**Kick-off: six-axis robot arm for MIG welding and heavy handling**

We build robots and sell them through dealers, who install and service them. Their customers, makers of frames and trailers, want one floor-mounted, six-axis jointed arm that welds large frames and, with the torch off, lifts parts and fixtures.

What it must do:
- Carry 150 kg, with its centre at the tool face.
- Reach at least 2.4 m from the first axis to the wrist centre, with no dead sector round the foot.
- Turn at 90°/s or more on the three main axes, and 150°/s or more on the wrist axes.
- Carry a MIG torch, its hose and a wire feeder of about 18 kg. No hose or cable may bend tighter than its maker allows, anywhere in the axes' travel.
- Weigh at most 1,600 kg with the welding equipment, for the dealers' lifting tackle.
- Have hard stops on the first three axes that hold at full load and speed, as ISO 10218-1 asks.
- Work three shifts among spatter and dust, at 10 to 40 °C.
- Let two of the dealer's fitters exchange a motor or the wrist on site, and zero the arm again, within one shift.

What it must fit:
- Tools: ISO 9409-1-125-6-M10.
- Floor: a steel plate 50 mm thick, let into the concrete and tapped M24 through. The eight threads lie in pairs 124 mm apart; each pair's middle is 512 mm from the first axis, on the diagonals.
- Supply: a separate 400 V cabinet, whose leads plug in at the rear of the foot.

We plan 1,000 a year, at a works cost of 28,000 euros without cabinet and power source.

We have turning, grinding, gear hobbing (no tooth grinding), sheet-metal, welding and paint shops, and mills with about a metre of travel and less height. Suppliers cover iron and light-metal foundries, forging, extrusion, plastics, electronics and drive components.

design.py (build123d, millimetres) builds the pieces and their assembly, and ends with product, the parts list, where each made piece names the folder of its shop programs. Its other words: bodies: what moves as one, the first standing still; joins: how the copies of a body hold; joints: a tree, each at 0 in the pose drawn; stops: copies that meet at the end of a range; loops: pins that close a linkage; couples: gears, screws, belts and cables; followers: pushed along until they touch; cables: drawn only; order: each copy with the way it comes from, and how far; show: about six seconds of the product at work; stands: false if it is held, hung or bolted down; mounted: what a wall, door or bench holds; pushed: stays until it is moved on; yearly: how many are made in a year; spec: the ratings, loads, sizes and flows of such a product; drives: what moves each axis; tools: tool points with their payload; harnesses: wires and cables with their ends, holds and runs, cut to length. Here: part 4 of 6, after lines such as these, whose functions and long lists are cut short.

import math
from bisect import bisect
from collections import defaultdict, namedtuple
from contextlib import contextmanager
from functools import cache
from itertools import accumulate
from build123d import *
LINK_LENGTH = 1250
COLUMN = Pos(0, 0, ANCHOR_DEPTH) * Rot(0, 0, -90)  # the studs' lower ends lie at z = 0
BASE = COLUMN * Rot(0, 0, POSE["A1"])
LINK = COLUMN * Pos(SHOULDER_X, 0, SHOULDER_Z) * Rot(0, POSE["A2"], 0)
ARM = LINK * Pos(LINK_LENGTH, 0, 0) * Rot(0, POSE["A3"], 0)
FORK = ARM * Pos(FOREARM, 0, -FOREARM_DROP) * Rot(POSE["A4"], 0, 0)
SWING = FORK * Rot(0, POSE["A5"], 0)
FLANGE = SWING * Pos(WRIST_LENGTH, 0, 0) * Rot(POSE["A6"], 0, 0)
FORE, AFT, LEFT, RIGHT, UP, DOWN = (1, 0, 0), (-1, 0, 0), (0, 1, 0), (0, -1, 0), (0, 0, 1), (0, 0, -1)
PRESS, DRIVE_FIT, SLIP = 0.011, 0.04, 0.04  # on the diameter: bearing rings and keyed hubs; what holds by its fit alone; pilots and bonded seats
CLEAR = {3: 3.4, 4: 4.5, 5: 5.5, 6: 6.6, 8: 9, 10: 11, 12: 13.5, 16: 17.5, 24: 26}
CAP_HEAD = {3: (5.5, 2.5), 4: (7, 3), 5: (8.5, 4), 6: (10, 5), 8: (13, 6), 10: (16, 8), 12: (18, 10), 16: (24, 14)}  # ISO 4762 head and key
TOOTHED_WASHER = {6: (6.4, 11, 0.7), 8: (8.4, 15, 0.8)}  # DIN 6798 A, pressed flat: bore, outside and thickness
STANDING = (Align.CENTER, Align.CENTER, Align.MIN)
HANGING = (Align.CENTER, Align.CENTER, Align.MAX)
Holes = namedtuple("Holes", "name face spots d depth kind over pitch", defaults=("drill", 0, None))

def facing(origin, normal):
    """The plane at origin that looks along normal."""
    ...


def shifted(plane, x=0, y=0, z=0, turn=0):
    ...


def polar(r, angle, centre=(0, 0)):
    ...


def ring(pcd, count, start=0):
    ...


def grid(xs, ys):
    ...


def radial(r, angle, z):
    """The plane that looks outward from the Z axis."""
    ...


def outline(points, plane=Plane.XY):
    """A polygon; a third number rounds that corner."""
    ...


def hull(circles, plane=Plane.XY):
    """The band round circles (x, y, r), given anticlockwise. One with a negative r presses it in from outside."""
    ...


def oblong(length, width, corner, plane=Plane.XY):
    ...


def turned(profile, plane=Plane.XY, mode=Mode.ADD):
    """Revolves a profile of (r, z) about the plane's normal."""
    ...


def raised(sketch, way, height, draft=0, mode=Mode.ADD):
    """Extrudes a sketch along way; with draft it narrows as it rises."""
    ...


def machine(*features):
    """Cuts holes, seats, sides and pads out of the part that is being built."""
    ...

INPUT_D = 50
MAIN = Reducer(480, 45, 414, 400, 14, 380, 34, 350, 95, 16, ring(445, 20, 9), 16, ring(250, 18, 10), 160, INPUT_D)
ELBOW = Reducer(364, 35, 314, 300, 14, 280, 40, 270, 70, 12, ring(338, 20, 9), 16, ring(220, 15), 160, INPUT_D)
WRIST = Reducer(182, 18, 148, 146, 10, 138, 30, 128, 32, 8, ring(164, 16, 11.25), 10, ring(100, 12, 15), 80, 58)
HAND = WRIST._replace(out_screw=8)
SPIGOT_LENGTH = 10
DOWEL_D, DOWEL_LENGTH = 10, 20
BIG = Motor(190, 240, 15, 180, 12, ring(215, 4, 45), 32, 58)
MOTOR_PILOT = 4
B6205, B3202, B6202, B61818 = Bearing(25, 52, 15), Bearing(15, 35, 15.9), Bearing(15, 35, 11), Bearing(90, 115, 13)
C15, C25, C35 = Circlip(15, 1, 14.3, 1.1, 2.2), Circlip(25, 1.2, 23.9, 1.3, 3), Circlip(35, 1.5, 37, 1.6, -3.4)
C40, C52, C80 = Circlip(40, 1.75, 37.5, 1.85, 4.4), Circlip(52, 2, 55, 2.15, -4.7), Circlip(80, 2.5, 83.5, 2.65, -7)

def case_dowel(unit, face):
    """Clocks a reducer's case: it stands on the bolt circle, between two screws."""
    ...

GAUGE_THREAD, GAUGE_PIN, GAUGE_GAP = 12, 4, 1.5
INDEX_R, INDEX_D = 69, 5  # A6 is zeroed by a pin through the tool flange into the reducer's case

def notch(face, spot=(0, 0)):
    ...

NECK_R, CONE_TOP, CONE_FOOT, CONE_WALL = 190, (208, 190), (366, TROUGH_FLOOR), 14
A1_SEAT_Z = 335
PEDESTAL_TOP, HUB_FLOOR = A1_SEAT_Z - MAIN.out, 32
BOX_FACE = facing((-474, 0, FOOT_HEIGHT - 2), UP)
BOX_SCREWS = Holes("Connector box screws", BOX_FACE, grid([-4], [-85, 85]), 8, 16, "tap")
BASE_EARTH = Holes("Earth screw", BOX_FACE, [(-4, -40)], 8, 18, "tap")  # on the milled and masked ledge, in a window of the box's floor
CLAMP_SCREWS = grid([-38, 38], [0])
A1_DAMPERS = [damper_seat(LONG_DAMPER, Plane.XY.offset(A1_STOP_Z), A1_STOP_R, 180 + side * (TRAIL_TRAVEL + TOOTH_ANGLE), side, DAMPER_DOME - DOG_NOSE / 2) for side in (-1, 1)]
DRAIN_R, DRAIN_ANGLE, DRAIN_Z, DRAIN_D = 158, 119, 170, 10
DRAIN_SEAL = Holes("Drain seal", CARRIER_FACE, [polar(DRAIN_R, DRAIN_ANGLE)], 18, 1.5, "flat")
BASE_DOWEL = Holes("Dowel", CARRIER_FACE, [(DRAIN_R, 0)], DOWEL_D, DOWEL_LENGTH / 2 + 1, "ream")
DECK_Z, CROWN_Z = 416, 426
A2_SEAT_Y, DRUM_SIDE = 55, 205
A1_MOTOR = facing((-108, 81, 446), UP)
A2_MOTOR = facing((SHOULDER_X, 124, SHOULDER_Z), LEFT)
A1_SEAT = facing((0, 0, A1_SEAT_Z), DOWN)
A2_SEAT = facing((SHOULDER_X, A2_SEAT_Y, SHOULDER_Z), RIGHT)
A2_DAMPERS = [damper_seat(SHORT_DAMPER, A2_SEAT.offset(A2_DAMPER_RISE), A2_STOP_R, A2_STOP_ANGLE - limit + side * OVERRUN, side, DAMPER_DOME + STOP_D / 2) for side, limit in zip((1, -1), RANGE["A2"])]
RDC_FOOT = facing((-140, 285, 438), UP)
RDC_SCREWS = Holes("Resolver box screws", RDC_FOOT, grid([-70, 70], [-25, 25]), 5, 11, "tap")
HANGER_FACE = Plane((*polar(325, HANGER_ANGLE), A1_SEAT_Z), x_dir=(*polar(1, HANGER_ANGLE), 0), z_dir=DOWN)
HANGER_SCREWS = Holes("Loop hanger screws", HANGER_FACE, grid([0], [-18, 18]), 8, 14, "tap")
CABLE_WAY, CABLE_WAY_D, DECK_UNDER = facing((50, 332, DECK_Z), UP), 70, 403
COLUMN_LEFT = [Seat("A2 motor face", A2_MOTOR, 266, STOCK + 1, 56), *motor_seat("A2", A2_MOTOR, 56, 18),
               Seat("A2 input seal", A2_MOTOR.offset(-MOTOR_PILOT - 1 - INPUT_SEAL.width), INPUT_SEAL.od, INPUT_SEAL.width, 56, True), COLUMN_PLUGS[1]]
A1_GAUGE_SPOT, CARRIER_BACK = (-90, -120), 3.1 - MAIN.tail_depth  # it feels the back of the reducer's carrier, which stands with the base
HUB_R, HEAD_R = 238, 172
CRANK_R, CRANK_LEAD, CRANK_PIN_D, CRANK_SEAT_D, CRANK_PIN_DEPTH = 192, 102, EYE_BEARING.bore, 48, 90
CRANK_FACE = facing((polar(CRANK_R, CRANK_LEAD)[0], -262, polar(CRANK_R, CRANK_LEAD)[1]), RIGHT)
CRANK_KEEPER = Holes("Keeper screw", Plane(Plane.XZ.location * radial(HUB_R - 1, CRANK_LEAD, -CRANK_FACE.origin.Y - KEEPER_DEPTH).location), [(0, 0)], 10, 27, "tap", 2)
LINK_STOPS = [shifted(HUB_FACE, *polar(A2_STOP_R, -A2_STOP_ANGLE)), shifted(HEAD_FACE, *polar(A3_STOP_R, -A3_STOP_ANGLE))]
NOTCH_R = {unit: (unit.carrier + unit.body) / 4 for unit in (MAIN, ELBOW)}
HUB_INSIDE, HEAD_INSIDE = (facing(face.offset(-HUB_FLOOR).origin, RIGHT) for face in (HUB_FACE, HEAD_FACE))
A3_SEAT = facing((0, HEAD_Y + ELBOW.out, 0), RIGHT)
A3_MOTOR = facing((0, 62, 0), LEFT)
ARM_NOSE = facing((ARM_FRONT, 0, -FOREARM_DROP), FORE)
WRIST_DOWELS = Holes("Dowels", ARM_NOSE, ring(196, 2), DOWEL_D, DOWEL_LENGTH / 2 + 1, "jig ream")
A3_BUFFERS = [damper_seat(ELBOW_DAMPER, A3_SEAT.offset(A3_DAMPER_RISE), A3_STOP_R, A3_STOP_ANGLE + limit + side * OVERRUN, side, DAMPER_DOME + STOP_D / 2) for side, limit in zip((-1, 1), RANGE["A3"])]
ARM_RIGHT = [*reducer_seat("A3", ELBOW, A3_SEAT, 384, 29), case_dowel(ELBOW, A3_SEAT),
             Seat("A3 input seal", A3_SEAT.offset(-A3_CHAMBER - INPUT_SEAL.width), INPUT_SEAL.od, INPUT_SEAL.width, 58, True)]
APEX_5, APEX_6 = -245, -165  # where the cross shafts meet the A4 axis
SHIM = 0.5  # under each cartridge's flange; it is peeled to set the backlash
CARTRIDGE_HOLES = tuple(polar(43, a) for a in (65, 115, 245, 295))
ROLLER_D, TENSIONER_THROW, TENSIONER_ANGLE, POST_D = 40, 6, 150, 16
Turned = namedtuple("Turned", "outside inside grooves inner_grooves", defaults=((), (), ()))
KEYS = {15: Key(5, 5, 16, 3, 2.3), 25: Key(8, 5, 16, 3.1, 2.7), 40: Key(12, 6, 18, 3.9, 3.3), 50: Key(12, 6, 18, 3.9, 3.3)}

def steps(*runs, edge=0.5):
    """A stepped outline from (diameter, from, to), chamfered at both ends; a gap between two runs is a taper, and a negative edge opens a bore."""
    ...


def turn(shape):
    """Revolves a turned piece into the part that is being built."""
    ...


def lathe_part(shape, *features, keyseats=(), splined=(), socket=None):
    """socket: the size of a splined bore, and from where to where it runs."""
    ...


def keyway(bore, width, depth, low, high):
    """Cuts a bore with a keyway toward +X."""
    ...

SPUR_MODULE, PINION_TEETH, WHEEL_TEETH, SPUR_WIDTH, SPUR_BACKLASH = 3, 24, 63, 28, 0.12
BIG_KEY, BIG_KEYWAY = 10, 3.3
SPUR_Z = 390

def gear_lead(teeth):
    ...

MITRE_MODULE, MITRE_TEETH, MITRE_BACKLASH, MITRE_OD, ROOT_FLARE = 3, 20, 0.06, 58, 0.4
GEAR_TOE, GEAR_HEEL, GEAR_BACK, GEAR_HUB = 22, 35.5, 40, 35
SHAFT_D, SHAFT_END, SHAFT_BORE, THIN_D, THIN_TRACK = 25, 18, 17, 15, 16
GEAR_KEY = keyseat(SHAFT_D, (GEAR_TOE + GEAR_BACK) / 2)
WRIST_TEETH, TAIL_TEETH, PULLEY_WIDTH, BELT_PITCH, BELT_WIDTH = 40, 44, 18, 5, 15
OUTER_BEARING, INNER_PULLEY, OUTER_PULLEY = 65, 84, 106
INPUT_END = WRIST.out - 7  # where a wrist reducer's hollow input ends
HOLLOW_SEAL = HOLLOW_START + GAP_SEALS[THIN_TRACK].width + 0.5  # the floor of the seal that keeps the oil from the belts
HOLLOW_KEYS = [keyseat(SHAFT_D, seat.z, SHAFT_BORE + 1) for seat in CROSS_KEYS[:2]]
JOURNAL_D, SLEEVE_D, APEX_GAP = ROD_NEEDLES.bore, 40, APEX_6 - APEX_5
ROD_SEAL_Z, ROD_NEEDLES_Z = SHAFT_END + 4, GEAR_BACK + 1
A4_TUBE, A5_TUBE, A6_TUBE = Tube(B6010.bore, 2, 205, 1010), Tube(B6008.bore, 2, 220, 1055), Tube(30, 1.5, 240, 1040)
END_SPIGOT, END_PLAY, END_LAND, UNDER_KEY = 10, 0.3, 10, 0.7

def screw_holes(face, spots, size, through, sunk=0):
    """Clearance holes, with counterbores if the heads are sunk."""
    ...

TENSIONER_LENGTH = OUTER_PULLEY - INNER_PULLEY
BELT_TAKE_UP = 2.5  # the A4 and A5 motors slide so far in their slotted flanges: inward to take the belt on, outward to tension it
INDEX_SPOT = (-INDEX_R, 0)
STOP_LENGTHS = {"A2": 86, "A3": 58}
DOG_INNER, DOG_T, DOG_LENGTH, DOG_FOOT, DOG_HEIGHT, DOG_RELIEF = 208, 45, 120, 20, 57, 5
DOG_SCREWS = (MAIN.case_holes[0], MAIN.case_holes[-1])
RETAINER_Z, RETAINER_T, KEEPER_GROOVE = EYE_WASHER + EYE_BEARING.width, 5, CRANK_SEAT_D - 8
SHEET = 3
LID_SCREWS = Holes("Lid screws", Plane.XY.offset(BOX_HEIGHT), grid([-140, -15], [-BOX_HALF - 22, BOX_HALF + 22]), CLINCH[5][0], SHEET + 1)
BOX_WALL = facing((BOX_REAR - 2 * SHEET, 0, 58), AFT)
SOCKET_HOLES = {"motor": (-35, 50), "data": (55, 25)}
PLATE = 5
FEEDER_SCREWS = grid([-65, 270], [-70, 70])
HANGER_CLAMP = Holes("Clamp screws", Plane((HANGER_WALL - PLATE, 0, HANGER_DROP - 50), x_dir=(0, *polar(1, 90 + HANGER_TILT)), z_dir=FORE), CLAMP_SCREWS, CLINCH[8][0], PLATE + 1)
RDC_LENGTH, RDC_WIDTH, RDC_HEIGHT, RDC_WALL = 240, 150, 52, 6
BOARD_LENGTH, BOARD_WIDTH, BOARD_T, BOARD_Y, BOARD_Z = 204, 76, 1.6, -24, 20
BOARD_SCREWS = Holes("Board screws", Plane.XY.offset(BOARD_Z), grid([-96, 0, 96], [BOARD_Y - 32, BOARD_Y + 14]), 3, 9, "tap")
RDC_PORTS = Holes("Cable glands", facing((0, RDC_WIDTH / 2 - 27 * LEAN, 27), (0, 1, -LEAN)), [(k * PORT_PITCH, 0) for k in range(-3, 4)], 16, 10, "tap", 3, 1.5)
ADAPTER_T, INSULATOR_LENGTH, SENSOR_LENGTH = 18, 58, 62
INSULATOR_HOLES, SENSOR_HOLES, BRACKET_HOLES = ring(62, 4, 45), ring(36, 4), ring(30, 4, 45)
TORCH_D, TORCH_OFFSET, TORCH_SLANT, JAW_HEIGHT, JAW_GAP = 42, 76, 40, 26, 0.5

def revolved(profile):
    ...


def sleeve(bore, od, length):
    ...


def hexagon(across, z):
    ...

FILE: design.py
def reducer_case(unit, *features):
    """Pin ring with the outer races of the two main bearings."""
    bore, top, tail = unit.carrier / 2 + 0.05, unit.out - 4, -unit.tail_depth
    cover = [(bore, tail + 3), (unit.shaft / 2 + 0.05, tail + 3), (unit.shaft / 2 + 0.05, tail)] if unit in (WRIST, HAND) else [(bore, tail)]
    with BuildPart() as case:
        turned([*cover, (unit.tail / 2, tail), (unit.tail / 2, -unit.pilot_depth), (unit.pilot / 2 - 1, -unit.pilot_depth),
                (unit.pilot / 2 - SLIP / 2, 1 - unit.pilot_depth), (unit.pilot / 2 - SLIP / 2, -6.7), (unit.pilot / 2 - 1.6, -6.7), (unit.pilot / 2 - 1.6, -4), (unit.pilot / 2 - SLIP / 2, -4),
                (unit.pilot / 2 - SLIP / 2, 0), (unit.od / 2, 0), (unit.od / 2, unit.flange, 1.5), (unit.body / 2, unit.flange), (unit.body / 2, top, 2), (bore, top)])
        with Locations(*unit.case_holes):
            Cylinder(CLEAR[unit.screw] / 2, unit.flange, align=STANDING, mode=Mode.SUBTRACT)
        if unit in (WRIST, HAND):
            machine(Holes("Oil openings", facing((0, 0, tail), DOWN), ring(108, 8), 16, 4, "flat"))
        machine(*features)
    return case.part


def notched_case(unit, angle):
    """With its dowel hole, and the mastering notch in its rim."""
    return reducer_case(unit, case_dowel(unit, facing((0, 0, 0), DOWN)), notch(Plane.XY.offset(unit.out - 4), polar(NOTCH_R[unit], angle)))


def make_a6_reducer_case():
    return reducer_case(HAND, Holes("Mastering hole", Plane.XY.offset(HAND.out - 4), [INDEX_SPOT], INDEX_D, 5, "flat"))


def carrier_thread(unit):
    return 2 * unit.out_screw


def reducer_carrier(unit, *features):
    """Output carrier with its cranks and lobed discs."""
    r, bore, spigot = unit.carrier / 2 - SLIP / 2, unit.shaft / 2 + 0.05, unit.spigot / 2
    if unit in (WRIST, HAND):
        face = [(spigot, unit.out), (spigot, unit.out - 4), (bore, unit.out - 4), (bore, 10.05), (bore + 3, 10.05), (bore + 3, -0.05), (bore, -0.05)]
    else:
        face = [(spigot - SLIP / 2, unit.out), (spigot - SLIP / 2, unit.out + SPIGOT_LENGTH - 1), (spigot - 1, unit.out + SPIGOT_LENGTH), (0, unit.out + SPIGOT_LENGTH),
                (0, 30.05), (bore + 6, 30.05), (bore + 6, 19.95), (bore, 19.95)]
    with BuildPart() as carrier:
        turned([(bore, 3.1 - unit.tail_depth), (r, 3.1 - unit.tail_depth), (r, unit.out), *face])
        with Locations(Plane.XY.offset(unit.out)), Locations(*unit.out_holes):
            Cylinder(unit.out_screw / 2, carrier_thread(unit), align=HANGING, mode=Mode.SUBTRACT)
        machine(*features)
    return carrier.part


def make_a1_reducer_carrier():
    """With its dowel hole, oil drain and mastering notch."""
    face = Plane.XY.offset(MAIN.out)
    return reducer_carrier(MAIN, BASE_DOWEL._replace(face=face), Holes("Drain", face, [polar(DRAIN_R, -DRAIN_ANGLE)], DRAIN_D, MAIN.out - CARRIER_BACK),
                           notch(facing((0, 0, CARRIER_BACK), DOWN), A1_GAUGE_SPOT))


def main_input(motor_distance):
    """Input gear of A2 or A3: its hub is keyed on the motor's shaft."""
    end = MOTOR_PILOT + 2 - motor_distance
    with BuildPart() as gear:
        turn(Turned(steps((INPUT_D, end, 30), edge=1)))
        keyway(BIG.shaft, BIG_KEY, BIG_KEYWAY, end, BIG.shaft_length - motor_distance)
    return gear.part


def shaft_key(z):
    """The key that a main motor or input shaft is sold with."""
    with Locations((BIG.shaft / 2 - 1, 0, z)):
        Box(8, BIG_KEY, 22)


def make_a1_reducer_input():
    shoulder = A1_SEAT_Z - SPUR_Z
    with BuildPart() as shaft:
        turn(Turned(steps((BIG.shaft, shoulder - SPUR_WIDTH - 1, shoulder), (INPUT_D, shoulder, 20), (INPUT_D + 12, 20, 30), edge=1)))
        shaft_key(shoulder - SPUR_WIDTH / 2)
    return shaft.part


def wrist_input(bore):
    with BuildPart() as shaft:
        turn(Turned(steps((WRIST.shaft, 1 - WRIST.tail_depth, 0), (WRIST.shaft + 6, 0, 10), (WRIST.shaft, 10, INPUT_END))))
        keyway(bore, KEYS[bore].width, KEYS[bore].way, -WRIST.tail_depth, WRIST.out)
    return shaft.part


def motor_sockets(size):
    """Mouths of the power and the resolver socket, which swivel: sideways on the main motors, forward on the wrist motors."""
    if size is BIG:
        return [facing((size.square / 2 + 20, 22, size.length - back), LEFT) for back in (85, 35)]
    return [facing((size.square / 2 + 20, y, size.length - 58), DOWN) for y in (20, -20)]

def motor_case(size):
    """Flange, stator, brake housing and resolver cap, with two angled sockets on the +X side."""
    half, length = size.square / 2, size.length
    notch = size.holes[0][0] - CAP_HEAD[size.screw][0] / 2 - 4

    def cross(r, n):
        corner = [(r, n - 4, 3), (n + 4, n - 4, 4), (n - 4, n + 4, 4), (n - 4, r, 3)]
        return [(sx * u, sy * v, f) for sx, sy in ((1, 1), (-1, 1), (-1, -1), (1, -1)) for u, v, f in corner[::sx * sy]]

    with BuildPart() as case:
        raised(oblong(size.square, size.square, 12), UP, size.flange)
        raised(outline(cross(half - 2, notch), Plane.XY.offset(size.flange)), UP, length - 65 - size.flange)
        raised(outline(cross(half, notch + 1), Plane.XY.offset(length - 65)), UP, 55)
        turned([(0, length - 10), (0.62 * half, length - 10), (0.6 * half, length - 4, 2), (16, length - 4), (15, length, 1), (0, length)])
        turned([(0, 0), (size.pilot / 2 - SLIP / 2, 0), (size.pilot / 2 - SLIP / 2, -MOTOR_PILOT), (0, -MOTOR_PILOT)])
        for mouth in motor_sockets(size):
            with Locations(shifted(mouth, -6, 0, -24)):
                Box(36, 28, 28)
            turned([(0, 0), (11.5, 0), (11.5, -12), (0, -12)], mouth)
        turned([(r + 0.05 * (r > 0), z) for r, z in rotor_profile(size, 0.5)], mode=Mode.SUBTRACT)
        with BuildSketch(), Locations(*size.holes):
            if size is BIG:
                Circle(CLEAR[size.screw] / 2)
            else:
                SlotCenterToCenter(2 * BELT_TAKE_UP, CLEAR[size.screw], rotation=90)
        extrude(amount=size.flange, mode=Mode.SUBTRACT)
    return case.part


def rotor_profile(size, play=0):
    """Bearing journals, magnet drum, brake disc and resolver rotor."""
    drum, end = 0.28 * size.square, size.length
    return [(0, -MOTOR_PILOT - play), (20, -MOTOR_PILOT - play), (20, 40 - play), (drum + play, 40 - play), (drum + play, end - 90 + play), (15, end - 90 + play), (15, end - 62 - play),
            (drum + play, end - 62 - play), (drum + play, end - 52 + play), (12, end - 52 + play), (12, end - 18 + play), (0, end - 18 + play)]


def motor_rotor(size):
    with BuildPart() as rotor:
        turned(rotor_profile(size))
        if size is BIG:
            turn(Turned(steps((size.shaft, -size.shaft_length, 0))))
            shaft_key(16 - size.shaft_length)
        else:
            keyway(size.shaft, KEYS[size.shaft].width, KEYS[size.shaft].way, -MOTOR_PILOT, size.shaft_length)
    return rotor.part


SET_SCREW, SET_SCREW_LENGTH, SET_SCREW_WAY = 5, 6, radial(0, 180, PULLEY_WIDTH / 2)
BELT_BACK = 1.73


def pulley_r(teeth):
    """Over the teeth."""
    return teeth * BELT_PITCH / (2 * math.pi) - 0.57


def pulley(teeth, bore, flanged, hub=0):
    """One pulley of each pair has flanges; the belt slides onto the other."""
    with BuildPart() as wheel:
        with BuildSketch():
            Circle(pulley_r(teeth))
            with PolarLocations(pulley_r(teeth) - 0.5, teeth):
                Circle(1.65, mode=Mode.SUBTRACT)
        extrude(amount=PULLEY_WIDTH)
        if flanged:
            with Locations((0, 0, 0), (0, 0, PULLEY_WIDTH - 1)):
                Cylinder(pulley_r(teeth) + 3, 1, align=STANDING)
        Cylinder(10.5, PULLEY_WIDTH + hub, align=STANDING)
        keyway(bore, KEYS[bore].width, KEYS[bore].way, 0, PULLEY_WIDTH + hub)
        with Locations(SET_SCREW_WAY):
            Cylinder(SET_SCREW / 2, 40, align=STANDING, mode=Mode.SUBTRACT)
    return wheel.part


def make_tensioner_hub():
    """A key in its hexagon turns it about its screw."""
    with BuildPart() as hub:
        turn(Turned(steps((29, 0, 8), (33, 8, 14), (29, 14, TENSIONER_LENGTH))))
        machine(*screw_holes(Plane.XY.offset(TENSIONER_LENGTH), [(TENSIONER_THROW, 0)], 8, TENSIONER_LENGTH, CLAMP_SUNK))
        with Locations((-7.5, 0, 0)):
            add(raised(hexagon(6, TENSIONER_LENGTH), DOWN, 8, mode=Mode.PRIVATE), mode=Mode.SUBTRACT)
    return hub.part


def make_tensioner_roller():
    return lathe_part(Turned(steps((ROLLER_D, 2, PULLEY_WIDTH + 2)), steps((29.1, 2, 7.95), (33.1, 7.95, 14.05), (29.1, 14.05, PULLEY_WIDTH + 2), edge=-0.5)))


def belt(teeth, centres, roller=None):
    """The back of a toothed belt, round pulleys at x = 0 and x = centres. roller: its tensioner's place, from the second pulley."""
    def loop(r):
        dent = [(centres + roller[0], roller[1], r - BELT_BACK - ROLLER_D / 2 - 0.02)] if roller else []
        return hull([*((x, 0, pulley_r(teeth) + 0.02 + r) for x in (0, centres)), *dent], Plane.XY.offset((PULLEY_WIDTH - BELT_WIDTH) / 2))

    with BuildPart() as band:
        raised(loop(BELT_BACK), UP, BELT_WIDTH)
        raised(loop(0), UP, BELT_WIDTH, mode=Mode.SUBTRACT)
    return band.part


def make_oil_plug():
    with BuildPart() as plug:
        turn(Turned(steps((16, -10, 0))))
        raised(hexagon(8, 0), DOWN, 5, mode=Mode.SUBTRACT)
    return plug.part


def mastering_gauge(reach):
    tip, r = GAUGE_GAP - reach, GAUGE_PIN / 2
    return revolved([(0, tip), (r, tip + 1.5), (r, -8), (GAUGE_THREAD / 2, -8), (GAUGE_THREAD / 2, 2), (10, 2), (10, 20, 3), (0, 20)])


def make_breather():
    return revolved([(2, 8), (2, -10), (6, -10), (6, 2), (13, 2), (13, 20, 3), (0, 20), (0, 8)])


def make_accumulator():
    return revolved([(0, -12), (12, -12), (12, 0), (20, 0), (20, 14), (47, 30, 20), (47, 232, 30), (10, 240), (10, 256), (0, 256)])


def make_filling_valve():
    with BuildPart() as valve:
        turned([(0, -10), (8, -10), (8, 12), (10, 12), (10, 30, 2), (0, 30)])
        raised(hexagon(19, 2), UP, 8)
    return valve.part


def make_pressure_gauge():
    return revolved([(0, -8), (6, -8), (6, 0), (9, 0), (9, 8), (24, 8), (24, 30, 2), (0, 30)])


Twin = namedtuple("Twin", "bores pitch height")
CONDUIT_CLAMP, CABLE_CLAMP = Twin((35, 48), 66, 66), Twin((22, 14), 36, 36)
CLAMP_LENGTH, CLAMP_SUNK, LOOP_D, LOOP_CLAMP_HEIGHT = 30, 8, 35, 50
HOLDER_THREAD = 11


def twin_clamp(size):
    """Holds two bundles along Y on one screw."""
    with BuildPart() as clamp:
        raised(oblong(2 * size.pitch, size.height, size.height / 3, facing((0, CLAMP_LENGTH / 2, size.height / 2), RIGHT)), RIGHT, CLAMP_LENGTH)
        for side, bore in zip((-1, 1), size.bores):
            with Locations((side * size.pitch / 2, 0, size.height / 2)):
                Cylinder(bore / 2, CLAMP_LENGTH, rotation=(90, 0, 0), mode=Mode.SUBTRACT)
        machine(*screw_holes(Plane.XY.offset(size.height), [(0, 0)], 8, size.height, CLAMP_SUNK))
    return clamp.part


def conduit_holder(size):
    """Holds a conduit along Y, on a foot with a threaded insert; the toothed knuckle between the two is drawn solid"""
    with BuildPart() as holder:
        raised(oblong(26, 26, 6), UP, size.height)
        with Locations(facing((0, 0, size.height), (0, *polar(1, size.tilt)))):
            Cylinder(size.bore / 2 + 7, CLAMP_LENGTH)
            Cylinder(size.bore / 2, 2 * CLAMP_LENGTH, mode=Mode.SUBTRACT)
        Cylinder(4, HOLDER_THREAD, align=STANDING, mode=Mode.SUBTRACT)
    return holder.part


def make_split_grommet():
    r, low = CABLE_WAY_D / 2, DECK_UNDER - DECK_Z
    return revolved([(LOOP_D / 2, 5, 2), (r + 6, 5, 2), (r + 6, 0), (r, 0), (r, low), (r + 2, low), (r - 1, low - 5), (LOOP_D / 2, low - 5, 2)])


def make_loop_clamp():
    with BuildPart() as clamp:
        raised(oblong(96, LOOP_CLAMP_HEIGHT, 4, facing((0, CLAMP_LENGTH / 2, LOOP_CLAMP_HEIGHT / 2), RIGHT)), RIGHT, CLAMP_LENGTH)
        with Locations((0, 0, LOOP_CLAMP_HEIGHT / 2)):
            Cylinder(LOOP_D / 2, CLAMP_LENGTH, rotation=(90, 0, 0), mode=Mode.SUBTRACT)
        machine(*screw_holes(Plane.XY.offset(LOOP_CLAMP_HEIGHT), CLAMP_SCREWS, 8, LOOP_CLAMP_HEIGHT, CLAMP_SUNK))
    return clamp.part


def hose_guide(od, length, height):
    """A ring along X on a tapped foot, with the hinge and the latch of its upper half."""
    with BuildPart() as guide:
        Box(44, 34, height - od / 2 + 6, align=STANDING)
        turned([(od / 2 - 7, -length / 2, 3), (od / 2, -length / 2, 3), (od / 2, length / 2, 3), (od / 2 - 7, length / 2, 3)], facing((0, 0, height), FORE))
        with Locations(*((0, side * od / 2, height) for side in (-1, 1))):
            Box(length - 12, 10, 16)
        Cylinder(4, 11, align=STANDING, mode=Mode.SUBTRACT)
    return guide.part


FEEDER_LENGTH, FEEDER_WIDTH, FEEDER_HEIGHT = 630, 250, 420
FEEDER_FRONT = facing((FEEDER_LENGTH / 2 - 12, 0, 205), FORE)
FEEDER_OUTLET, OUTLET_LENGTH, WATER_COUPLINGS = (-45, -100), 90, grid([35, 70], [-105])
REMOTE_AT = shifted(Plane.XY, 60, -45, FEEDER_HEIGHT, -15)
FEEDER_THREADS = [Holes("Feet", facing((0, 0, 0), DOWN), FEEDER_SCREWS, 8, 16, "flat"), Holes("Panel", FEEDER_FRONT, grid([-93, 93], [-160, 160]), 4, 12, "flat"),
                  Holes("Cradle", REMOTE_AT, grid([0], [-40, 120]), 6, 14, "flat")]


def make_wire_feeder():
    half = FEEDER_WIDTH / 2
    with BuildPart() as case:
        Box(FEEDER_LENGTH, FEEDER_WIDTH, FEEDER_HEIGHT, align=STANDING)
        fillet(case.edges(), 14)
        raised(outline([(-half + 5, 6), (-half - 52, 6, 5), (-half - 8, FEEDER_HEIGHT - 16, 5), (-half + 5, FEEDER_HEIGHT - 16)], Plane.YZ.offset(-295)), FORE, 575)  # spool door
        door = facing((0, -half - 8, FEEDER_HEIGHT - 16), (0, 22 - FEEDER_HEIGHT, 44))
        for x, y, height in ((-240, -38, 60), (225, -38, 60), (-250, -350, 40), (200, -350, 40)):  # hinges and latches
            raised(oblong(40, height, 6, shifted(door, x, y, -1)), door.z_dir, 9, 10)
        raised(oblong(FEEDER_WIDTH - 44, 340, 10, FEEDER_FRONT), FORE, 20, mode=Mode.SUBTRACT)
        machine(*FEEDER_THREADS)
    return case.part


def make_feeder_panel():
    with BuildPart() as panel:
        raised(oblong(FEEDER_WIDTH - 44, 340, 10), UP, 4)
        turned([(0, 4), (30, 4), (30, 30), (24, 34), (21, OUTLET_LENGTH), (0, OUTLET_LENGTH)], shifted(Plane.XY, *FEEDER_OUTLET))  # torch connector
        with Locations((*FEEDER_OUTLET, OUTLET_LENGTH)):
            Cylinder(BEND_GUARD_THREAD / 2, 14, align=HANGING, mode=Mode.SUBTRACT)
        with Locations((*FEEDER_OUTLET, 4)), PolarLocations(30, 12):  # the ribs of its union nut
            Cylinder(2.5, 24, align=STANDING)
        with Locations(*WATER_COUPLINGS):
            Cylinder(10, 32, align=STANDING)
        raised(oblong(105, 200, 6, shifted(Plane.XY, 34, 50)), UP, 7)
        raised(oblong(110, 4, 1, shifted(Plane.XY, 34, 19, 5)), UP, 2, mode=Mode.SUBTRACT)
        with Locations(*grid([34], [-12, 50, 112])):
            Cone(20, 16, 28, align=STANDING)
        machine(*screw_holes(Plane.XY.offset(4), FEEDER_THREADS[1].spots, 4, 4))
    return panel.part


# The bend guard starts along z and leans toward +X. Only its stiff root is drawn; the rest bends with the hose
BEND_GUARD_D, BEND_GUARD_THREAD, BEND_GUARD_R, BEND_GUARD_ANGLE = 42, 32, 150, 30
BEND_GUARD_END = Plane(Pos(BEND_GUARD_R, 0) * Rot(0, BEND_GUARD_ANGLE, 0) * Pos(-BEND_GUARD_R, 0))


def make_bend_guard():
    with BuildPart() as guard:
        with BuildSketch():
            Circle(BEND_GUARD_D / 2)
        revolve(axis=Axis((BEND_GUARD_R, 0, 0), LEFT), revolution_arc=BEND_GUARD_ANGLE)
        Cylinder(BEND_GUARD_THREAD / 2, 12, align=HANGING)
    return guard.part


REMOTE_SIZE = (300, 115, 70)
REMOTE_PIVOTS = [Holes("Pivot", facing((0, side * REMOTE_SIZE[0] / 2, 45), (0, side, 0)), [(0, 0)], 8, 16, "flat") for side in (-1, 1)]


def make_remote_cradle():
    width, height, depth = REMOTE_SIZE
    with BuildPart() as cradle:
        Box(depth + 20, width + 24, 100, align=STANDING)
        with Locations((0, 0, 36)):
            Box(depth + 20, width, height, align=STANDING, mode=Mode.SUBTRACT)
        machine(*screw_holes(Plane.XY.offset(36), FEEDER_THREADS[2].spots, 6, 36, 16))
        with Locations((0, 0, 36 + 45)):
            Cylinder(CLEAR[8] / 2, 2 * width, rotation=(90, 0, 0), mode=Mode.SUBTRACT)
    return cradle.part


def make_remote_control():
    width, height, depth = REMOTE_SIZE
    front = facing((depth / 2 - 3, 0, height / 2), FORE)
    with BuildPart() as remote:
        Box(depth, width, height, align=STANDING)
        fillet(remote.edges().filter_by(Axis.X), 10)
        raised(oblong(width - 30, height - 26, 5, front), FORE, 3, mode=Mode.SUBTRACT)
        with Locations(front), Locations(*grid([-70, -10, 50], [24])):  # displays
            Box(52, 26, 1.5, align=HANGING, mode=Mode.SUBTRACT)
        with Locations(front), Locations(*grid(range(-110, 111, 44), [-7, -29])):  # keys
            Box(26, 13, 1.5, align=STANDING)
        with Locations(front), Locations((102, 24)):
            Cone(14, 12, 14, align=STANDING)
        with Locations(front), Locations((-116, 24)):  # lamp
            Cylinder(4, 3, align=STANDING)
        with Locations((0, 100, height)):  # socket for the lead
            Cylinder(9, 12, align=STANDING)
        machine(*REMOTE_PIVOTS)
    return remote.part


def make_clamping_lever():
    with BuildPart() as lever:
        turned([(0, -25), (4, -25), (4, 0), (9, 0), (9, 10), (11, 10), (11, 28, 3), (0, 28)])
        raised(hull([(0, 0, 8), (0, -65, 5)], Plane.XY.offset(17)), UP, 9)
    return lever.part


# The torch lies along z, with the middle of its clamp at z = 0; its neck bends toward +X.
TORCH_BACK, NECK_START, NECK_BEND, NECK_RADIUS, NECK_ANGLE, NECK_STRAIGHT, NOZZLE_LENGTH, STICK_OUT = -86, 55, 92, 70, 36, 50, 70, 14
NOZZLE_AT = Pos(NECK_RADIUS, 0, NECK_BEND) * Rot(0, NECK_ANGLE, 0) * Pos(-NECK_RADIUS, 0, NECK_STRAIGHT)


def make_torch_body():
    r = TORCH_D / 2
    return revolved([(0, TORCH_BACK), (25, TORCH_BACK), (25, -22), (r, -18), (r, 32), (14, NECK_START), (0, NECK_START)])


def make_torch_collar():
    return sleeve(50, 54, 14)


def make_torch_neck():
    with BuildPart() as neck:
        with BuildLine(Plane.XZ):
            Line((0, NECK_START), (0, NECK_BEND))
            bend = JernArc((0, NECK_BEND), (0, 1), NECK_RADIUS, -NECK_ANGLE)
            PolarLine(bend @ 1, NECK_STRAIGHT, direction=bend % 1)
        with BuildSketch(Plane.XY.offset(NECK_START)):
            Circle(9)
        sweep()
    return neck.part


def make_gas_nozzle():
    return revolved([(6, 0), (12.5, 0), (12.5, NOZZLE_LENGTH - 22), (9.5, NOZZLE_LENGTH), (8, NOZZLE_LENGTH), (10.5, NOZZLE_LENGTH - 22), (10.5, 12), (6, 12)])


def make_contact_tip():
    return revolved([(0, 0), (6, 0), (6, 40), (4, 42), (3, NOZZLE_LENGTH - 2), (0.6, NOZZLE_LENGTH - 2), (0.6, NOZZLE_LENGTH + STICK_OUT), (0, NOZZLE_LENGTH + STICK_OUT)])


def panel_socket(d):
    return revolved([(0, -22), (d / 2, -22), (d / 2, 0), (d / 2 + 7, 0), (d / 2 + 7, 4), (d / 2, 4), (d / 2, 28), (d / 2 - 3, 28), (d / 2 - 3, 10), (0, 10)])


def diamond_pin(d, length, play):
    """Its head is relieved along x, toward the pilot or round dowel that centres a piece, so that it sets the angle only."""
    r, land, waist, shank = d / 2, 0.11 * d, 0.4 * d, d + 0.02  # the shank is ground for a press fit in an H7 hole
    with BuildPart() as diamond:
        raised(outline([(land, r), (-land, r), (-waist, 0), (-land, -r), (land, -r), (waist, 0)]), UP, length)
        Cylinder((d - play) / 2, length, align=STANDING, mode=Mode.INTERSECT)
        Cylinder(shank / 2, length / 2, align=STANDING)
    return diamond.part


def make_cable_gland():
    with BuildPart() as gland:
        turned([(0, -8), (8, -8), (8, 5.5), (10.6, 5.5), (10.6, 19), (7.6, 25), (0, 25)])
        raised(hexagon(19, 0), UP, 3.5)
        Cylinder(3, 60, mode=Mode.SUBTRACT)
    return gland.part


def make_collision_mount():
    with BuildPart() as mount:
        turned([(0, 0), (39, 0, 2), (39, 14), (36, 14), (36, 20), (39, 20), (39, 40, 4), (30, 44), (25, 50), (25, SENSOR_LENGTH, 1), (0, SENSOR_LENGTH)])
        with Locations(*SENSOR_HOLES):
            Cylinder(3, 13, align=STANDING, mode=Mode.SUBTRACT)
        with Locations(Plane.XY.offset(SENSOR_LENGTH)), Locations(*BRACKET_HOLES):
            Cylinder(2.5, 10, align=HANGING, mode=Mode.SUBTRACT)
    return mount.part


# ---------------------------------------------------------------- putting it together
# Each put() places copies, gives them to a body and adds their step to the order of assembly.
# Screws are of class 10.9 (12.9 on the reducers). All but the earth screws get thread locker, as do the piston rod's threads, which no step lists
# Liquid sealant goes under the A1 motor, the wrist's cartridges, carriers, cap and cover and the resolver lid, and on threads that open into a gear case; no step lists it
# The large lip seals, wrapped bushes, caps, clinch nuts and dowels are drawn without the oversize that they are pressed in with
PLACES, BODIES, JOINS, OPEN_STEPS, SCREWS = defaultdict(list), defaultdict(list), [], [[]], set()
KEY_NAMES = {THIN_D: "Narrow key", SHAFT_D: "Parallel key", A5_TUBE.d: "Wide key", A4_TUBE.d: "Wide key"}


def point(frame, *xyz):
    return [round(v, 4) for v in (frame * Pos(*xyz)).position]


def direction(frame, way):
    return [round(v, 7) for v in (frame * Pos(*way)).position - frame.position]


def on(frame, holes, lift=0):
    """A place over each of the holes."""
    return [frame * holes.face.location * Pos(*spot, lift) for spot in holes.spots]


def copy(name, body, place):
    PLACES[name].append(place)
    BODIES[body].append(f"{name}-{len(PLACES[name])}")
    return BODIES[body][-1]


def step(names, frame, way=UP, travel=60, **more):
    """way: where the copies come from, in their own frame; a list of moves is a path."""
    how = {"path": [direction(frame, move) for move in way]} if isinstance(way, list) else {"from": direction(frame, way), "travel": travel}
    OPEN_STEPS[-1].append({"put": names, **how, **more})
    return names if len(names) > 1 else names[0]


def put(name, body, places, way=UP, travel=60):
    places = places if isinstance(places, list) else [places]
    return step([copy(name, body, place) for place in places], places[0], way, travel)


def screws(d, length, body, places, way=UP):
    SCREWS.add((d, length))
    return put(f"Screw M{d}x{length}", body, places, way, length + 10)


def earth_screws(length, body, frame, holes, lift=0):
    """On toothed washers."""
    put(f"Toothed washer M{holes.d}", body, on(frame, holes, lift))
    return screws(holes.d, length, body, on(frame, holes, lift + TOOTHED_WASHER[holes.d][2]))


def join(how, first, *others):
    JOINS.extend([first, other, how] for other in others)
    return first


@contextmanager
def group(name, frame, way=UP, travel=200, **more):
    OPEN_STEPS.append([])
    yield
    built = OPEN_STEPS.pop()
    OPEN_STEPS[-1].append({"group": name, "steps": built})
    step([f"@{name}"], frame, way, travel, **more)


def bracket(name, body, frame, t, d, all_holes, way=UP):
    """A piece of sheet, with nuts of size d clinched in behind these holes."""
    with group(name.lower(), frame, way, 60):
        sheet = put(name, body, frame)
        for place in (place for holes in all_holes for place in on(frame, holes, -t)):
            join("press", put(f"Clinch nut M{d}", body, place * Rot(180, 0, 0), UP, 8), sheet)


def bearing(name, place, housing, shaft, way=UP, travel=80):
    return step([copy(f"{name} outer ring", housing, place), copy(f"{name} inner ring", shaft, place)], place, way, travel)


def clip(size, owner, frame, z, side, travel=30, way=None):
    """A circlip in its owner's groove, which bears on the face at z from that side."""
    body = next(name for name, copies in BODIES.items() if owner in copies)
    join("snap", put(f"{size.kind} {size.d}", body, frame * Pos(0, 0, z if side > 0 else z - size.t), way or (0, 0, side), travel), owner)


def key(body, frame, seat, way=UP):
    return put(KEY_NAMES[seat.d], body, frame * Plane((seat.d / 2 - seat.depth, 0, seat.z), x_dir=UP, z_dir=FORE).location, way, 8)


def dowel(body, frame, holes, owner, name="Dowel"):
    for place in on(frame, holes, -DOWEL_LENGTH / 2):
        join("press", put(name, body, place), owner)


def gap_seal(d, body, frame, z, owner):
    """In the mouth of a hollow shaft, with its back at z and its lip toward the gears."""
    join("press", put(f"Gap seal {d}", body, frame * facing((0, 0, z), DOWN).location, UP, 20), owner)


def shim(body, seat, travel=60):
    put("Cartridge shim", body, seat * Pos(0, 0, -SHIM), UP, travel)


def set_screw(body, wheel, bore):
    put("Set screw", body, wheel * SET_SCREW_WAY.offset(bore / 2 + SET_SCREW_LENGTH).location, UP, 30)


def lay_belt(name, body, place):
    band = copy(name, body, place)
    OPEN_STEPS[-1].append({"put": [band], "in_place": "wound"})  # endless: looped over the flanged pulley, and slid onto the plain one
    return band


def reducer(axis, unit, case, carrier, drive, travel=200):
    """case, carrier and drive: the body and place of each part."""
    with group(f"{axis} reducer", case[1], UP, travel):
        parts = step([copy(f"{axis} reducer {part}", *where) for part, where in (("case", case), ("carrier", carrier), ("input", drive))], case[1])
        put(f"O ring {unit.pilot}", case[0], case[1] * Pos(0, 0, -5.35), DOWN, 220)
    length = {MAIN: 70, ELBOW: 60, WRIST: 35, HAND: 35}[unit]
    screws(unit.screw, length, case[0], [case[1] * Pos(*spot, unit.flange) for spot in unit.case_holes])
    return parts


def motor(size, body, rotor, place, turn=0, spin=0):
    """turn: how the sockets are clocked; spin: how the rotor stands."""
    name = "Main motor" if size is BIG else "Wrist motor"
    return step([copy(name, body, place * Rot(0, 0, turn)), copy(f"{name} rotor", rotor, place * Rot(0, 0, spin))], place, UP, 150)


def motor_screws(size, body, place):
    screws(size.screw, 35 if size is BIG else 25, body, [place * Pos(*spot, size.flange) for spot in size.holes])


HALF_TOOTH = Rot(0, 0, 180 / MITRE_TEETH)


def geared_shaft(name, body, frame):
    """A shaft with its mitre gear."""
    shaft = put(name, body, frame)
    key(body, frame, HOLLOW_KEYS[0] if name in ("Hollow shaft", "A5 gear shaft") else GEAR_KEY)
    gear = join("press", put("Left mitre gear" if name in ("Hollow shaft", "Cross shaft") else "Mitre gear", body, frame, DOWN, 120), shaft)
    clip(C25, shaft, frame, GEAR_TOE, -1, 100)
    if name == "Hollow shaft":
        gap_seal(THIN_TRACK, body, frame, HOLLOW_SEAL, shaft)
    if name == "A5 gear shaft":
        join("press", put("Rod bearing", body, frame * Pos(0, 0, ROD_NEEDLES_Z), DOWN), shaft)
        gap_seal(JOURNAL_D, body, frame, ROD_SEAL_Z, shaft)
    return shaft, gear


def bearing_cartridge(housing, body, frame, spindle):
    """Gives the rings that its shaft is pressed into."""
    case = put(housing, body, frame)
    rings = []
    for z in (GEAR_BACK,) if housing == "Short cartridge" else (OUTER_BEARING, GEAR_BACK):
        if rings:
            rings.append(put("Bearing spacer", spindle, frame * Pos(0, 0, z + B6205.width), DOWN))
            join("press", put("Cartridge seal", body, frame * facing((0, 0, OUTER_BEARING - 1), DOWN).location), case)
        outer, inner = bearing("Bearing 6205", frame * Pos(0, 0, z), body, spindle, DOWN)
        join("press", outer, case)
        rings.append(inner)
    clip(C52, case, frame, GEAR_BACK, -1)
    return rings


def long_shaft(axis, *ends):
    """Welds the front and the rear end into a drive tube, and gives the rear one."""
    tube = put(f"{axis} drive tube", f"{axis} shaft", TUBES)
    front, rear = (put(f"{axis} {end} end", f"{axis} shaft", TUBES, way, 2 * END_SPIGOT) for end, way in zip(ends, (DOWN, UP)))
    join("weld", tube, front, rear)
    return rear


def gear_cartridge(title, housing, body, frame, name, spindle, turn=Pos()):
    """A bearing cartridge with its geared shaft."""
    rings = bearing_cartridge(housing, body, frame, spindle)
    with group(f"{title} shaft", frame, DOWN, 160):
        shaft, gear = geared_shaft(name, spindle, frame * turn)
    join("press", shaft, *rings)
    if len(rings) > 1:
        put("Pulley spacer", spindle, frame * Pos(0, 0, OUTER_BEARING + B6205.width))
    return shaft, gear


def cartridge_screws(body, frame, z, length, holes=CARTRIDGE_HOLES):
    screws(5, length, body, [frame * Pos(*spot, z) for spot in holes])


GEARS, PULLEYS, BELTS, ROLLERS, MOTORS, REDUCERS, CLAMPS = {}, {}, {}, {}, {}, {}, {}

# base, A1 stop and connector box
put("Base", "base", BASE)
dowel("base", BASE, BASE_DOWEL, "Base-1", "Diamond pin")
put("Drain seal", "base", on(BASE, DRAIN_SEAL, -DRAIN_SEAL.depth / 2))
A1_STOPS = [put("Long crash damper", "base", on(BASE, holes), UP, 25) for holes in A1_DAMPERS]
TRAIL = BASE * Pos(0, 0, CONE_TOP[1]) * Rot(0, 0, 180)
put("Trailing ring", "trailing ring", TRAIL)
BOX = BASE * BOX_FACE.location
bracket("Connector box", "base", BOX, SHEET, 5, [LID_SCREWS], AFT)
earth_screws(16, "base", BASE, BOX_SCREWS, SHEET)
EARTH_SCREWS = {"base earth": earth_screws(16, "base", BASE, BASE_EARTH)}
SOCKETS = {name: BOX * shifted(BOX_WALL, y).location for name, (y, d) in SOCKET_HOLES.items()}
for name, place in SOCKETS.items():
    put(f"{name.title()} socket", "base", place)
    put(f"{name.title()} socket nut", "base", place * Pos(0, 0, -SHEET - 6), DOWN, 30)

# rotating column with the A1 drive
with group("column", COLUMN, UP, 300):
    put("Rotating column", "column", COLUMN)
    MESH = Rot(0, 0, math.degrees(math.atan2(A1_MOTOR.origin.Y, A1_MOTOR.origin.X)))
    with group("A1 gear unit", COLUMN, DOWN, 200):
        seat = A1_SEAT.location
        REDUCERS["A1"] = step([copy("A1 reducer case", "column", COLUMN * seat), copy("A1 reducer carrier", "base", BASE * seat),
                               copy("A1 reducer input", "A1 input", COLUMN * MESH * seat)], COLUMN)
        put(f"O ring {MAIN.pilot}", "column", COLUMN * seat * Pos(0, 0, -5.35), DOWN, 100)
        GEARS["A1 wheel"] = join("press", put("A1 centre gear", "A1 input", COLUMN * MESH * Pos(0, 0, SPUR_Z)), REDUCERS["A1"][2])
    DOG = COLUMN * seat * Pos(0, 0, MAIN.flange)
    screws(16, 70, "column", [DOG * Pos(spot) for spot in MAIN.case_holes if spot not in DOG_SCREWS])
    put("A1 stop dog", "column", DOG)
    screws(16, 70 + DOG_FOOT, "column", [DOG * Pos(*spot, DOG_FOOT) for spot in DOG_SCREWS])
    HANGER = COLUMN * HANGER_FACE.location
    bracket("Loop hanger", "column", HANGER, PLATE, 8, [HANGER_CLAMP])
    screws(8, 16, "column", on(COLUMN, HANGER_SCREWS, PLATE))
screws(16, 60, "base", [BASE * A1_SEAT.location * Pos(*spot, MAIN.out + HUB_FLOOR) for spot in MAIN.out_holes])  # from below, with the base on a stand
place = COLUMN * A1_MOTOR.location
with group("A1 motor", COLUMN, UP, 70, lead=round(gear_lead(PINION_TEETH), 1), at=point(place, 0, 0, 0)):  # it is twisted into mesh
    spindle = place * MESH * Rot(0, 0, 180 / PINION_TEETH)
    MOTORS["A1"] = step([copy("Main motor", "column", place), copy("Main motor rotor", "A1 rotor", spindle)], place)
    GEARS["A1 pinion"] = join("press", put("A1 pinion", "A1 rotor", spindle * Pos(0, 0, SPUR_Z - A1_MOTOR.origin.Z), DOWN), MOTORS["A1"][1])
motor_screws(BIG, "column", place)

# resolver box
RDC = COLUMN * RDC_FOOT.location
put("Resolver box", "column", RDC)
screws(5, 16, "column", on(COLUMN, RDC_SCREWS, RDC_WALL))
put("Resolver board", "column", RDC * Pos(0, 0, BOARD_Z))
screws(3, 8, "column", on(RDC, BOARD_SCREWS, BOARD_T))
GLANDS = put("Cable gland", "column", on(RDC, RDC_PORTS))

# shoulder
dowel("column", COLUMN, case_dowel(MAIN, A2_SEAT), "Rotating column-1", "Diamond pin")
REDUCERS["A2"] = reducer("A2", MAIN, ("column", COLUMN * A2_SEAT.location), ("link", LINK * facing((0, A2_SEAT_Y, 0), RIGHT).location), ("A2 rotor", COLUMN * A2_SEAT.location), 500)

join("press", put("Input seal", "column", COLUMN * COLUMN_LEFT[1].face.location * Rot(180, 0, 0), DOWN), "Rotating column-1")  # its lip faces the oil
MOTORS["A2"] = motor(BIG, "column", "A2 rotor", COLUMN * A2_MOTOR.location, 90)
screws(BIG.screw, 30, "column", on(COLUMN, COLUMN_LEFT[2], BIG.flange))
for holes in A2_DAMPERS:
    put("Crash damper", "column", on(COLUMN, holes), UP, 25)
with group("link arm", LINK, RIGHT, 400):
    put("Link arm", "link", LINK)
    for axis, stop in zip(STOP_LENGTHS, LINK_STOPS):
        join("press", put(f"{axis} stop pin", "link", LINK * stop.location, UP, 90), "Link arm-1")
    join("press", put("Crank pin", "link", LINK * CRANK_FACE.location, UP, 110), "Link arm-1")  # on the bench, with the boss on the press's table
    put("Keeper screw", "link", on(LINK, CRANK_KEEPER, CRANK_R + KEEPER_GROOVE / 2 + 25 - (HUB_R - 1)), UP, 40)
screws(16, 60, "link", [LINK * HUB_INSIDE.location * Pos(spot) for spot in MAIN.out_holes])

# elbow
with group("forearm", ARM, LEFT, 200):
    put("Forearm", "arm", ARM)
    join("press", put("Input seal", "arm", ARM * ARM_RIGHT[-1].face.location), "Forearm-1")
    dowel("arm", ARM, case_dowel(ELBOW, A3_SEAT), "Forearm-1", "Diamond pin")
    REDUCERS["A3"] = reducer("A3", ELBOW, ("arm", ARM * A3_SEAT.location), ("link", LINK * Pos(LINK_LENGTH, 0, 0) * A3_SEAT.location), ("A3 rotor", ARM * A3_SEAT.location))
    for holes in A3_BUFFERS:
        put("Buffer", "arm", on(ARM, holes), UP, 25)
screws(16, 60, "link", [LINK * HEAD_INSIDE.location * Pos(spot) for spot in ELBOW.out_holes])
MOTORS["A3"] = motor(BIG, "arm", "A3 rotor", ARM * A3_MOTOR.location)
motor_screws(BIG, "arm", ARM * A3_MOTOR.location)

# the in-line wrist is built on a bench; its seals go over the splines on thin fitting caps
NOSE = ARM * ARM_NOSE.location
TUBES, ROD = (FORK * facing((x, 0, 0), AFT).location for x in (APEX_5, APEX_6))
CROSS = {axis: FORK * facing((x, 0, 0), RIGHT).location for axis, x in (("A5", APEX_5), ("A6", APEX_6))}
HOLLOW, PINION = (SWING * facing((0, 0, 0), way).location for way in (RIGHT, FORE))
TOOL = FLANGE * facing((0, 0, 0), FORE).location
for name, spot in zip(("Dowel", "Diamond pin"), WRIST_DOWELS.spots):
    dowel("arm", ARM, WRIST_DOWELS._replace(spots=[spot]), "Forearm-1", name)
